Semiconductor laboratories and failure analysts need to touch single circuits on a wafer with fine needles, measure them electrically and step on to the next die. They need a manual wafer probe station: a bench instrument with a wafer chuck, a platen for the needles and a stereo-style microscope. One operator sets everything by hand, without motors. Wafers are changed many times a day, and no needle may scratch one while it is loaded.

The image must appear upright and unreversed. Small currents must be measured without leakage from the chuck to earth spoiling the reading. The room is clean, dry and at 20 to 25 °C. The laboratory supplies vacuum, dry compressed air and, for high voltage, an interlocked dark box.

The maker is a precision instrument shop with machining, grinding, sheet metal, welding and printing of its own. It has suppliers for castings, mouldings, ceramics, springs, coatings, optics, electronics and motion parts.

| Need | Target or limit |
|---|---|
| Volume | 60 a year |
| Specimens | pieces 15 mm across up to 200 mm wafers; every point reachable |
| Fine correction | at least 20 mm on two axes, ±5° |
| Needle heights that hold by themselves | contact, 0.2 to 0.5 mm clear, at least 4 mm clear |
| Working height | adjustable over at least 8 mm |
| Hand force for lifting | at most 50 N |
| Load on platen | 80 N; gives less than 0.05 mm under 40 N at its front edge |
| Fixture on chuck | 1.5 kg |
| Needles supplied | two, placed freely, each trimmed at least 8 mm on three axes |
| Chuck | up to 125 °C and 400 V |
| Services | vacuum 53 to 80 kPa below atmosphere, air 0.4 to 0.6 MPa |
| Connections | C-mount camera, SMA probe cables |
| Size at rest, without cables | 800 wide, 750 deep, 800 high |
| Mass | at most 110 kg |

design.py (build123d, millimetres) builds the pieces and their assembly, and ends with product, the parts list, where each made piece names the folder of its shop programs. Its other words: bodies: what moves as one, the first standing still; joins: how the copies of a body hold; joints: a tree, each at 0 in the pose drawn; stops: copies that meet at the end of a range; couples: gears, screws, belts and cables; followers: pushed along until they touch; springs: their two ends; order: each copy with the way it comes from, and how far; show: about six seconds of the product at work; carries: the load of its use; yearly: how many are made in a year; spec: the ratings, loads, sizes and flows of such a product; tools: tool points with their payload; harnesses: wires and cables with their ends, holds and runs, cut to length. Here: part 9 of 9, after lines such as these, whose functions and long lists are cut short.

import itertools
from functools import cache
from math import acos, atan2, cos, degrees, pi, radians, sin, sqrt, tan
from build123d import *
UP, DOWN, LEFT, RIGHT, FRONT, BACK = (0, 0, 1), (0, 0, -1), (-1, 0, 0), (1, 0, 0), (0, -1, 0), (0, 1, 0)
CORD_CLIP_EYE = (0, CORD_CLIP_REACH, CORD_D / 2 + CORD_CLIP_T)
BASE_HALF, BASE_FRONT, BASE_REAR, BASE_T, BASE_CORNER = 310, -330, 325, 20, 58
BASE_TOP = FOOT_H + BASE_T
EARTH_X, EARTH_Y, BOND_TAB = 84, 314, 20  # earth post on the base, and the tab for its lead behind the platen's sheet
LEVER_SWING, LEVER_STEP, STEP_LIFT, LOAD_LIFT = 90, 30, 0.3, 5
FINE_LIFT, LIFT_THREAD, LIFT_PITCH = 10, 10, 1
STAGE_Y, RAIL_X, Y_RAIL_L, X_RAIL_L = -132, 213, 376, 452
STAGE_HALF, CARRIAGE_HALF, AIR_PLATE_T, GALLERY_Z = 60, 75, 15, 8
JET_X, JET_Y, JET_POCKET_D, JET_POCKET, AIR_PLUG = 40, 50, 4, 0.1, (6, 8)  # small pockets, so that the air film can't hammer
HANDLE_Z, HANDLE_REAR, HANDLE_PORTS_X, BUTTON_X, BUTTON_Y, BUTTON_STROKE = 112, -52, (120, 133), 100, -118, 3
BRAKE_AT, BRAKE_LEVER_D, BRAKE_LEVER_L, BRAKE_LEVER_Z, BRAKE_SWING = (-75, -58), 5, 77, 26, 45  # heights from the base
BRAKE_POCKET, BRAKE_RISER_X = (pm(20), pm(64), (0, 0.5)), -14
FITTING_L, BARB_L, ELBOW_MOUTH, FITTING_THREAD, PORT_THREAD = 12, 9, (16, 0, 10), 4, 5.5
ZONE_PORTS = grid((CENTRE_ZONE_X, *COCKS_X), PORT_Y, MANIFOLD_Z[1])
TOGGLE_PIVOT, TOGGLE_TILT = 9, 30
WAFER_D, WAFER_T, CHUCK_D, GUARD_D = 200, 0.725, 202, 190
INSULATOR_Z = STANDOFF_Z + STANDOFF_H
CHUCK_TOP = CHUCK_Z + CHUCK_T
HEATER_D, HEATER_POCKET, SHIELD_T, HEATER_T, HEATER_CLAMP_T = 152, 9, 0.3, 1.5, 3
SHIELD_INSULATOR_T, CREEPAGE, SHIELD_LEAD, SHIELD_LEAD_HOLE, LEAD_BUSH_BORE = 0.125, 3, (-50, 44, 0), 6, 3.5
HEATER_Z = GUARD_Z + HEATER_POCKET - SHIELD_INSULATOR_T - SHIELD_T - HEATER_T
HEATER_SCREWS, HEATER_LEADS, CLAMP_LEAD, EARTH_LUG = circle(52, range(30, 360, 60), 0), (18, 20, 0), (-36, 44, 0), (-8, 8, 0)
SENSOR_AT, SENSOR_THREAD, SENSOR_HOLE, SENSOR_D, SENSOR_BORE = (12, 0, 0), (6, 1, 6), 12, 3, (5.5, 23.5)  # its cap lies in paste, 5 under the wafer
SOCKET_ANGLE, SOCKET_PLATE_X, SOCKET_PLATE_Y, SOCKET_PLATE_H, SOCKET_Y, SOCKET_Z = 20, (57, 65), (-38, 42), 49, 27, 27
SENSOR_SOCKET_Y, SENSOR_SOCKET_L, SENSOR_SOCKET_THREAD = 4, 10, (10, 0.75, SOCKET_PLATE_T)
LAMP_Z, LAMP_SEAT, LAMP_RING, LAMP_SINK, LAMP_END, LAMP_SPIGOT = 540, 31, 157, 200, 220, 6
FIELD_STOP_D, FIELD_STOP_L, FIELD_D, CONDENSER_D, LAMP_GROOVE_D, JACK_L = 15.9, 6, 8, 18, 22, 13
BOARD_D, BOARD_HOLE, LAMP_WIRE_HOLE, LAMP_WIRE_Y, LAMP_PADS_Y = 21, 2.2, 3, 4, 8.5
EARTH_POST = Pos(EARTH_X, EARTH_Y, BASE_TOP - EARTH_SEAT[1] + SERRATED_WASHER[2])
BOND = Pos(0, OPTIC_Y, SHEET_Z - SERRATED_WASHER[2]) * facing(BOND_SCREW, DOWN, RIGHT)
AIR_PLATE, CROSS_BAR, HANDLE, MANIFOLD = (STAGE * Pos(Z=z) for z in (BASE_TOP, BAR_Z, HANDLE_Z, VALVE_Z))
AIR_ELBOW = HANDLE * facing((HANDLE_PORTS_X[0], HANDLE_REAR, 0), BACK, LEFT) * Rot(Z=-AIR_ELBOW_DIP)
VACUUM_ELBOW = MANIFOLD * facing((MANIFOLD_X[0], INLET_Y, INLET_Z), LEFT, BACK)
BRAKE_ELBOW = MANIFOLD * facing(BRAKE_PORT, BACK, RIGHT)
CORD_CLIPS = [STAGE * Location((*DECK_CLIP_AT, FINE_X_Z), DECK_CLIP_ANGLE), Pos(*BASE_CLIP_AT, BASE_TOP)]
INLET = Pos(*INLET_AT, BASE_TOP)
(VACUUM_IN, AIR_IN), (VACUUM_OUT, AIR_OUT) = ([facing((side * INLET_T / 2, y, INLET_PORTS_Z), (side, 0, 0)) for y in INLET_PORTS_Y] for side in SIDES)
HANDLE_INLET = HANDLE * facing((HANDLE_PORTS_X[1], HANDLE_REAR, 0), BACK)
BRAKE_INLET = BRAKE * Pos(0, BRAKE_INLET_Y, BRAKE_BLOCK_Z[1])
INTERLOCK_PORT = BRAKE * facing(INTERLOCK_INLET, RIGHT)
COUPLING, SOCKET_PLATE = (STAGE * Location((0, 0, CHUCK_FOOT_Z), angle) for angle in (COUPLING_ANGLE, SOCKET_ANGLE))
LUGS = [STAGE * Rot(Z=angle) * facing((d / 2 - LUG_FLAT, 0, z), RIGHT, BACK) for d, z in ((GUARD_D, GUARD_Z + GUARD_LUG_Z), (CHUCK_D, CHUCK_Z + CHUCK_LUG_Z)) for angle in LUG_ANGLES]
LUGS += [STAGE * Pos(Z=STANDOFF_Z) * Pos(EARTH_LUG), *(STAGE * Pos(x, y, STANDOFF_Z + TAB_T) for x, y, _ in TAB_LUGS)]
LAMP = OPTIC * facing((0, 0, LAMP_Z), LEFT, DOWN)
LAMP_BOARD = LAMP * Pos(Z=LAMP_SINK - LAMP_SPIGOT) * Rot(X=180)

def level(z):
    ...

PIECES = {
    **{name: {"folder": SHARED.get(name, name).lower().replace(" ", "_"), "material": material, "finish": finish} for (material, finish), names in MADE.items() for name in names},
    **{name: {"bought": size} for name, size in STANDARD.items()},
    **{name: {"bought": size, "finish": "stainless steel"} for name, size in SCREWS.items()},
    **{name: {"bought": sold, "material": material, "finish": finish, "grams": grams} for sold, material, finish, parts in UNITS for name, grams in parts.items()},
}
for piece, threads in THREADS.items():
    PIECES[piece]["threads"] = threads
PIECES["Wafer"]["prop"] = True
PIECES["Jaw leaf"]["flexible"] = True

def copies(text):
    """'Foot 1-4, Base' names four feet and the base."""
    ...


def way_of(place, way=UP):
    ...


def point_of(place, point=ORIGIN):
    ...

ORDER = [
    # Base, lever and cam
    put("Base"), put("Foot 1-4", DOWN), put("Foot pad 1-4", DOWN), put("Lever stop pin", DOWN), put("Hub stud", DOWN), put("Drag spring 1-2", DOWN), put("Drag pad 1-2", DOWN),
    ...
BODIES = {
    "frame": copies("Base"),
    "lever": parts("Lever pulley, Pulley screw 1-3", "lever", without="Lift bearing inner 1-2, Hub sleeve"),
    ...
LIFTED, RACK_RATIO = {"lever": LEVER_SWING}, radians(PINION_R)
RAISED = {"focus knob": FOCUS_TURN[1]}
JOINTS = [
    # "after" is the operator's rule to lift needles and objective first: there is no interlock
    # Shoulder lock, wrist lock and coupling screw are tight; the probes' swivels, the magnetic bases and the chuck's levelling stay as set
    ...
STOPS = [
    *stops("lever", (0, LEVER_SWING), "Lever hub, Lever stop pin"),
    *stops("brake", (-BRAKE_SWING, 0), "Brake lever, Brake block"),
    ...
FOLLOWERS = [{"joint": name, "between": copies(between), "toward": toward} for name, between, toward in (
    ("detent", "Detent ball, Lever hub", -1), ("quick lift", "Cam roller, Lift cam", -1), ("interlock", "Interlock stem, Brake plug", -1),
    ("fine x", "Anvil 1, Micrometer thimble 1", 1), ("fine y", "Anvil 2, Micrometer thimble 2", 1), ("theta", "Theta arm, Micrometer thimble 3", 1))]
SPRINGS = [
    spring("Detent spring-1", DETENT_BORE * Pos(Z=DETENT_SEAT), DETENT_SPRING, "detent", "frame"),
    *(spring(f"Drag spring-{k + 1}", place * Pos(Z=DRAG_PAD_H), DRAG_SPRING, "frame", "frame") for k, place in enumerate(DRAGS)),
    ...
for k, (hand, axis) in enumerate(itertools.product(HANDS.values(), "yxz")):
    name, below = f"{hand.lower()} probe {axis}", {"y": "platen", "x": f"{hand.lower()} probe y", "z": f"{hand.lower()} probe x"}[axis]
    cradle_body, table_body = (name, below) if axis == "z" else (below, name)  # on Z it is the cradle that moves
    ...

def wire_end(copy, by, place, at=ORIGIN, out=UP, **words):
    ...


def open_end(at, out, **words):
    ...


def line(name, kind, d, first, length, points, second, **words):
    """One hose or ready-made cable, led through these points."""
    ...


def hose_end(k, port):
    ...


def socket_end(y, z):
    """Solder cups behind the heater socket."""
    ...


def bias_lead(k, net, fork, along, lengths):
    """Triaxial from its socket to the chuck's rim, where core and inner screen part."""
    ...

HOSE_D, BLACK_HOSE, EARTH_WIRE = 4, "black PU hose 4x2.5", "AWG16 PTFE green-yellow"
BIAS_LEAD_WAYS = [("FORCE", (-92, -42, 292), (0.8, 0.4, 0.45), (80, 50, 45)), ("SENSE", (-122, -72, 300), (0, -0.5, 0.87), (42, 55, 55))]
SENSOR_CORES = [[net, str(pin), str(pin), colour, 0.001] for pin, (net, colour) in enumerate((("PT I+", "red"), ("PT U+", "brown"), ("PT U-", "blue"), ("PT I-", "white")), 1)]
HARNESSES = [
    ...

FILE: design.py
    line("Air supply hose", BLACK_HOSE, HOSE_D, hose_end(2, HANDLE_INLET), 640, [(145, -40, 122), (100, 110, 140), (-50, 140, 130)], hose_end(8, INLET * AIR_OUT)),
    line("Air link hose", BLACK_HOSE, HOSE_D, wire_end("Elbow fitting 1", "fitting", AIR_ELBOW, ELBOW_MOUTH, RIGHT), 130, [(70, -179, 90)],
         hose_end(1, INTERLOCK_PORT), after="Flange screw-4"),
    line("Brake hose", BLACK_HOSE, HOSE_D, wire_end("Elbow fitting 3", "fitting", BRAKE_ELBOW, ELBOW_MOUTH, RIGHT), 60, [], hose_end(9, BRAKE_INLET), after="Flange screw-2"),
    *(bias_lead(k, *way) for k, way in enumerate(BIAS_LEAD_WAYS)),
    {"name": "Heater leads", "after": "Guard screw-4",  # long enough to be soldered with the socket plate held clear of the chuck
     "ends": {"heater": wire_end("Heater", "lead", level(INSULATOR_Z), HEATER_LEADS, DOWN, row=list(BACK), pitch=2.5), "power": socket_end(0, 4), "earth": socket_end(3.5, -2),
              "plate": wire_end("Lug screw 5", "ring M3", LUGS[4], out=RIGHT, row=list(UP), after="Pull screw-3")},
     "runs": [["heater", 90, "power"], ["plate", 100, "earth"]],
     "wires": [["HEAT+", "heater.1", "power.1", "AWG16 PTFE black", 10], ["HEAT-", "heater.2", "power.2", "AWG16 PTFE black", 10], ["PE", "plate.1", "earth.1", EARTH_WIRE, 0]]},
    {"name": "Sensor lead", "after": "Guard screw-4",
     "ends": {"sensor": wire_end("Chuck sensor", "lead", level(INSULATOR_Z - 5), SENSOR_AT, DOWN),
              "socket": wire_end("Sensor socket", "solder", SOCKET_PLATE, (SOCKET_PLATE_X[0], SENSOR_SOCKET_Y, SOCKET_Z), LEFT)},
     "runs": [["sensor", 100, "socket"]],
     "cables": [{"kind": "4x0.08 screened white PTFE cable", "d": 2.4, "from": "sensor", "to": "socket", "cores": SENSOR_CORES}]},
    *({"name": f"{piece} earth", "after": "Guard screw-4",
       "ends": {"pack": wire_end(piece, "weld", level(z), at, DOWN, after=f"{piece}-1"), "lug": wire_end(f"Lug screw {k + 1}", "ring M3", LUGS[k], out=RIGHT, row=list(UP))},
       "runs": [["pack", length, "lug"]], "wires": [["PE", "pack.1", "lug.1", EARTH_WIRE, 0]]}
      for piece, z, at, k, length in (("Shield foil", HEATER_Z + HEATER_T, SHIELD_LEAD, 5, 105), ("Heater clamp", HEATER_Z - HEATER_CLAMP_T, CLAMP_LEAD, 6, 100))),
    {"name": "Heater and sensor cords",  # one loop follows the fine axes, the other rolls behind the carriage
     "ends": {"heater": wire_end("Heater socket", "M12 power 5", SOCKET_PLATE, (SOCKET_PLATE_X[1] + 12, SOCKET_Y, SOCKET_Z), RIGHT, row=list(UP)),
              "sensor": wire_end("Sensor socket", "M8 4", SOCKET_PLATE, (SOCKET_PLATE_X[1] + SENSOR_SOCKET_L, SENSOR_SOCKET_Y, SOCKET_Z), RIGHT, row=list(UP)),
              "controller": open_end((220, BASE_REAR, BASE_TOP + CORD_CLIP_EYE[2]), FRONT)},
     "holds": {name: {"by": f"Cord clip-{k + 1}", "at": point_of(CORD_CLIPS[k], CORD_CLIP_EYE), "along": list(way_of(CORD_CLIPS[k], way))}
               for k, (name, way) in enumerate((("deck", LEFT), ("base", RIGHT)))},
     "runs": [["heater", 255, [170, -65, 185], "deck"], ["sensor", 270, [175, -80, 185], "deck"],
              {"via": ["deck", 500, [-20, 0, 115], [-50, 100, 95], [30, 200, 80], "base", 150, "controller"], "cover": "braid"}],
     "cables": [{"kind": "3x1.5 black robot cable", "from": "heater", "to": "controller",
                 "cores": [["HEAT+", "1", "1", "brown", 10], ["HEAT-", "2", "2", "blue", 10], ["PE", "5", "3", "green-yellow", 0]]},
                {"kind": "4x0.14 screened black robot cable", "from": "sensor", "to": "controller",
                 "cores": [[net, pin, str(3 + int(pin)), *rest] for net, pin, _, *rest in SENSOR_CORES]}]},
    {"name": "Platen bond", "after": "Bond screw-1",
     "ends": {"base": wire_end("Earth post", "ring M4", EARTH_POST, out=FRONT, row=list(UP)), "platen": wire_end("Bond screw", "ring M4", BOND, out=RIGHT, row=list(DOWN))},
     "runs": [["base", 345, [EARTH_X + 5, 275, 105], [EARTH_X + 40, 270, 230], [EARTH_X + 40, 245, 335], "platen"]], "wires": [["PE", "base.1", "platen.1", "1.5 mm2 flex green-yellow"]]},
    {"name": "Lamp leads", "after": "Board screw-2",
     "ends": {"jack": wire_end("Lamp jack", "lead", LAMP, (0, 0, LAMP_END - JACK_L), DOWN, row=list(UP), pitch=1.5),
              "board": {"board": "Lamp board-1", "ref": "J1"}},
     "runs": [["jack", 29, *(point_of(LAMP_BOARD, (0, y, z)) for y, z in ((LAMP_WIRE_Y, -3), (LAMP_WIRE_Y, 3), (6, 7))), "board"]],
     "wires": [["+5V", "jack.1", "board.1", "AWG28 PTFE red", 0.06], ["GND", "jack.2", "board.2", "AWG28 PTFE black", 0.06]]},
]


VACUUM = {"of": "air", "bar": -0.8, "in": point_of(VACUUM_ELBOW * Pos(X=-2), ELBOW_MOUTH), "bore": 2}
FLOWS = [
    {"of": "air", "bar": 6, "in": point_of(HANDLE_INLET, (0, 0, FITTING_L - 2)), "out": point_of(AIR_ELBOW * Pos(X=-2), ELBOW_MOUTH),
     "open": {"button": BUTTON_STROKE}, "shut": {"button": 0}, "bore": 1},
    *({**VACUUM, "out": point_of(MANIFOLD * Pos(port), (0, 0, FITTING_L - 2)), **({"open": {cock: 0}, "shut": {cock: 90}} if cock else {})}
      for port, cock in zip(ZONE_PORTS, (None, "middle cock", "outer cock"))),
    {**VACUUM, "in": point_of(BRAKE_INLET, (0, 0, FITTING_L - 2)), "out": point_of(AIR_PLATE, (BRAKE_RISER_X, BRAKE_AT[1], 3)),
     "open": {"brake": 0}, "shut": {"brake": -BRAKE_SWING}, "bore": 0.8},
    {"of": "air", "bar": 6, "in": point_of(INTERLOCK_PORT, (0, 0, FITTING_L - 2)), "out": point_of(AIR_PLATE, (0, -JET_Y, GALLERY_Z)),
     "open": {"brake": -BRAKE_SWING}, "shut": {"brake": 0}, "bore": 0.8},
]


def joins(kind, *pairs):
    """Each of the first copies is joined to the second, or to its own one of several."""
    return [[a, b, kind] for firsts, seconds in pairs for a, b in zip(copies(firsts), itertools.cycle(copies(seconds)))]


product = {
    "name": "Manual wafer probe station, 200 mm",
    "yearly": 60,
    "pieces": PIECES,
    "bodies": BODIES,
    "joins": [
        *joins("press", ("Lever stop pin", "Base"), ("Roller pin", "Tappet"), ("X stop pin 1-2, Datum pin 3-4", "Cross bar"),
               ("Dowel 1-2, Datum pin 1-2", "Base"), ("Dowel 3-4", "Left rear upright, Right rear upright"), ("Dowel 5-8", "Deck"), ("Idler bearing inner", "Idler stud"),
               ("Splitter pin 1-2", "Scope body"),
               ("Cock stop pin 1-2, Jaw pin 1-2", "Manifold"), ("Anvil 1-2", "Fine saddle, Fine table"), ("Arm stop pin 1-2", "Post, Lower link"), ("Wrist stop pin", "Drop rod"),
               ("Pivot bush 1-2", "Lower link"), ("Pivot bush 3-4", "Upper link"), ("Focus bush 1-2", "Focus body"), ("Probe bead 1-2", "Probe holder 1-2"),
               ("Lift bearing outer 1-2", "Lever hub"), ("Lift bearing inner 1-2", "Hub stud"), ("Lift bearing outer 3-4", "Base"), ("Lift bearing inner 3-4", "Lift cam"),
               ("Thin bearing outer 1-2", "Lift block"), ("Thin bearing inner 1-2", "Lift nut"), ("Thin bearing outer 3-4", "Knob housing"), ("Thin bearing inner 3-4", "Knob shaft")),
        *joins("glue", ("Foot pad 1-4", "Foot 1-4"), ("Magnet 1-4", "Left positioner base"), ("Magnet 5-8", "Right positioner base"), ("Lamp splitter, Tube lens", "Scope body"),
               ("Head prism", "Prism box"), ("Eye splitter", "Binocular housing"), ("Eye prism 1-2", "Prism carrier 1-2"), ("Condenser lens", "Illuminator tube"),
               ("Restrictor 1-4", "Air plate"), ("Y buffer 1-2", "Rail stop 1-2"), ("X buffer 1-2", "Cross bar"), ("Brake lever", "Brake plug"),
               ("Lock tip", "Lock screw"), ("Push seat 1-3", "Chuck foot"), ("Shield foil", "Shield insulator"), ("Reducing lens", "Camera sleeve"),
               ("Field lens", "Illuminator tube"), ("Sensor cap", "Chuck sensor"), ("Probe bush 1-2", "Probe holder 1-2"), ("Needle chuck 1-2", "Probe bush 1-2")),
        *joins("solder", ("Probe conductor 1-2", "Needle chuck 1-2"), ("Probe contact 1-2", "Probe conductor 1-2")),
        *joins("magnet", ("Magnet 1-8", "Platen sheet")),
        *joins("rests", ("Wafer", "Chuck top")),  # at work the vacuum holds it with 180 N
    ],
    "joints": JOINTS,
    "stops": STOPS,
    "couples": [
        {"follows": "cam", "drive": "lever", "between": copies("Cam pulley, Lever pulley"), "belt": "Lever belt-1"},
        {"follows": "idler", "drive": "lever", "between": copies("Idler bearing outer, Lever pulley"), "belt": "Lever belt-1", "crossed": True},
        {"follows": "lift nut", "drive": "lift knob", "between": copies("Small pulley 1-2"), "belt": "Knob belt-1"},
        {"follows": "fine lift", "drive": "lift nut", "ratio": LIFT_PITCH / 360, "between": copies("Lift screw, Lift nut")},
        {"follows": "focus", "drive": "focus knob", "ratio": RACK_RATIO, "between": copies("Rack, Pinion shaft")},
    ],
    "followers": FOLLOWERS,
    "springs": SPRINGS,
    "harnesses": HARNESSES,
    "tools": [{"on": "Chuck top-1", "at": [0, STAGE_Y, CHUCK_TOP], "payload_kg": 2}],
    "carries": [{"on": ["Platen sheet-1"], "newtons": 100}, {"on": ["Chuck top-1"], "newtons": 20}],
    "order": ORDER,
    "show": [
        {"move": {**LIFTED, **RAISED, "brake": -BRAKE_SWING}, "seconds": 0.7},
        {"move": {"button": BUTTON_STROKE, "stage y": -120, "shoulder": 20, "elbow": -10, "toggle": 2 * TOGGLE_TILT}, "seconds": 1},
        {"move": {"stage y": 50, "stage x": -70, "shoulder": 0, "elbow": 0, "toggle": 0}, "seconds": 1},
        {"move": {"stage y": 0, "stage x": 60, "coarse theta": -10}, "seconds": 0.8},
        {"move": {"button": 0, "brake": 0, "x micrometer": -5040, "y micrometer": 5040, "theta micrometer": 5040, "left eyepiece": -5, "right eyepiece": -5}, "seconds": 1},
        {"move": {"focus knob": 40, "zoom": 120, "lift knob": 1800, "left probe y screw": 2880, "right probe x screw": 2880}, "seconds": 0.8},
        {"move": {"focus knob": 0, "lift knob": 0, "lever": 0}, "seconds": 0.9},
    ],
    "spec": {
        "grams": 85000,
        "size": [725, 655, 692],
        "wafer": WAFER_D,
        "mates": [["Chuck top-1", "wafer chuck 200", [0, STAGE_Y, CHUCK_TOP], list(UP)]],
        "volts": 48,
        "watts": 480,
        "range_c": [20, 150],
        "hot": {"Heater-1": 210},
        "bar": 6,
        "flows": FLOWS,
        "work": [{"drive": "lever", "by": "hand", "out": "quick lift", "travel": LOAD_LIFT, "newtons": 100},
                 {"drive": "lift knob", "by": "hand", "out": "fine lift", "travel": FINE_LIFT, "newtons": 100}],
    },
}
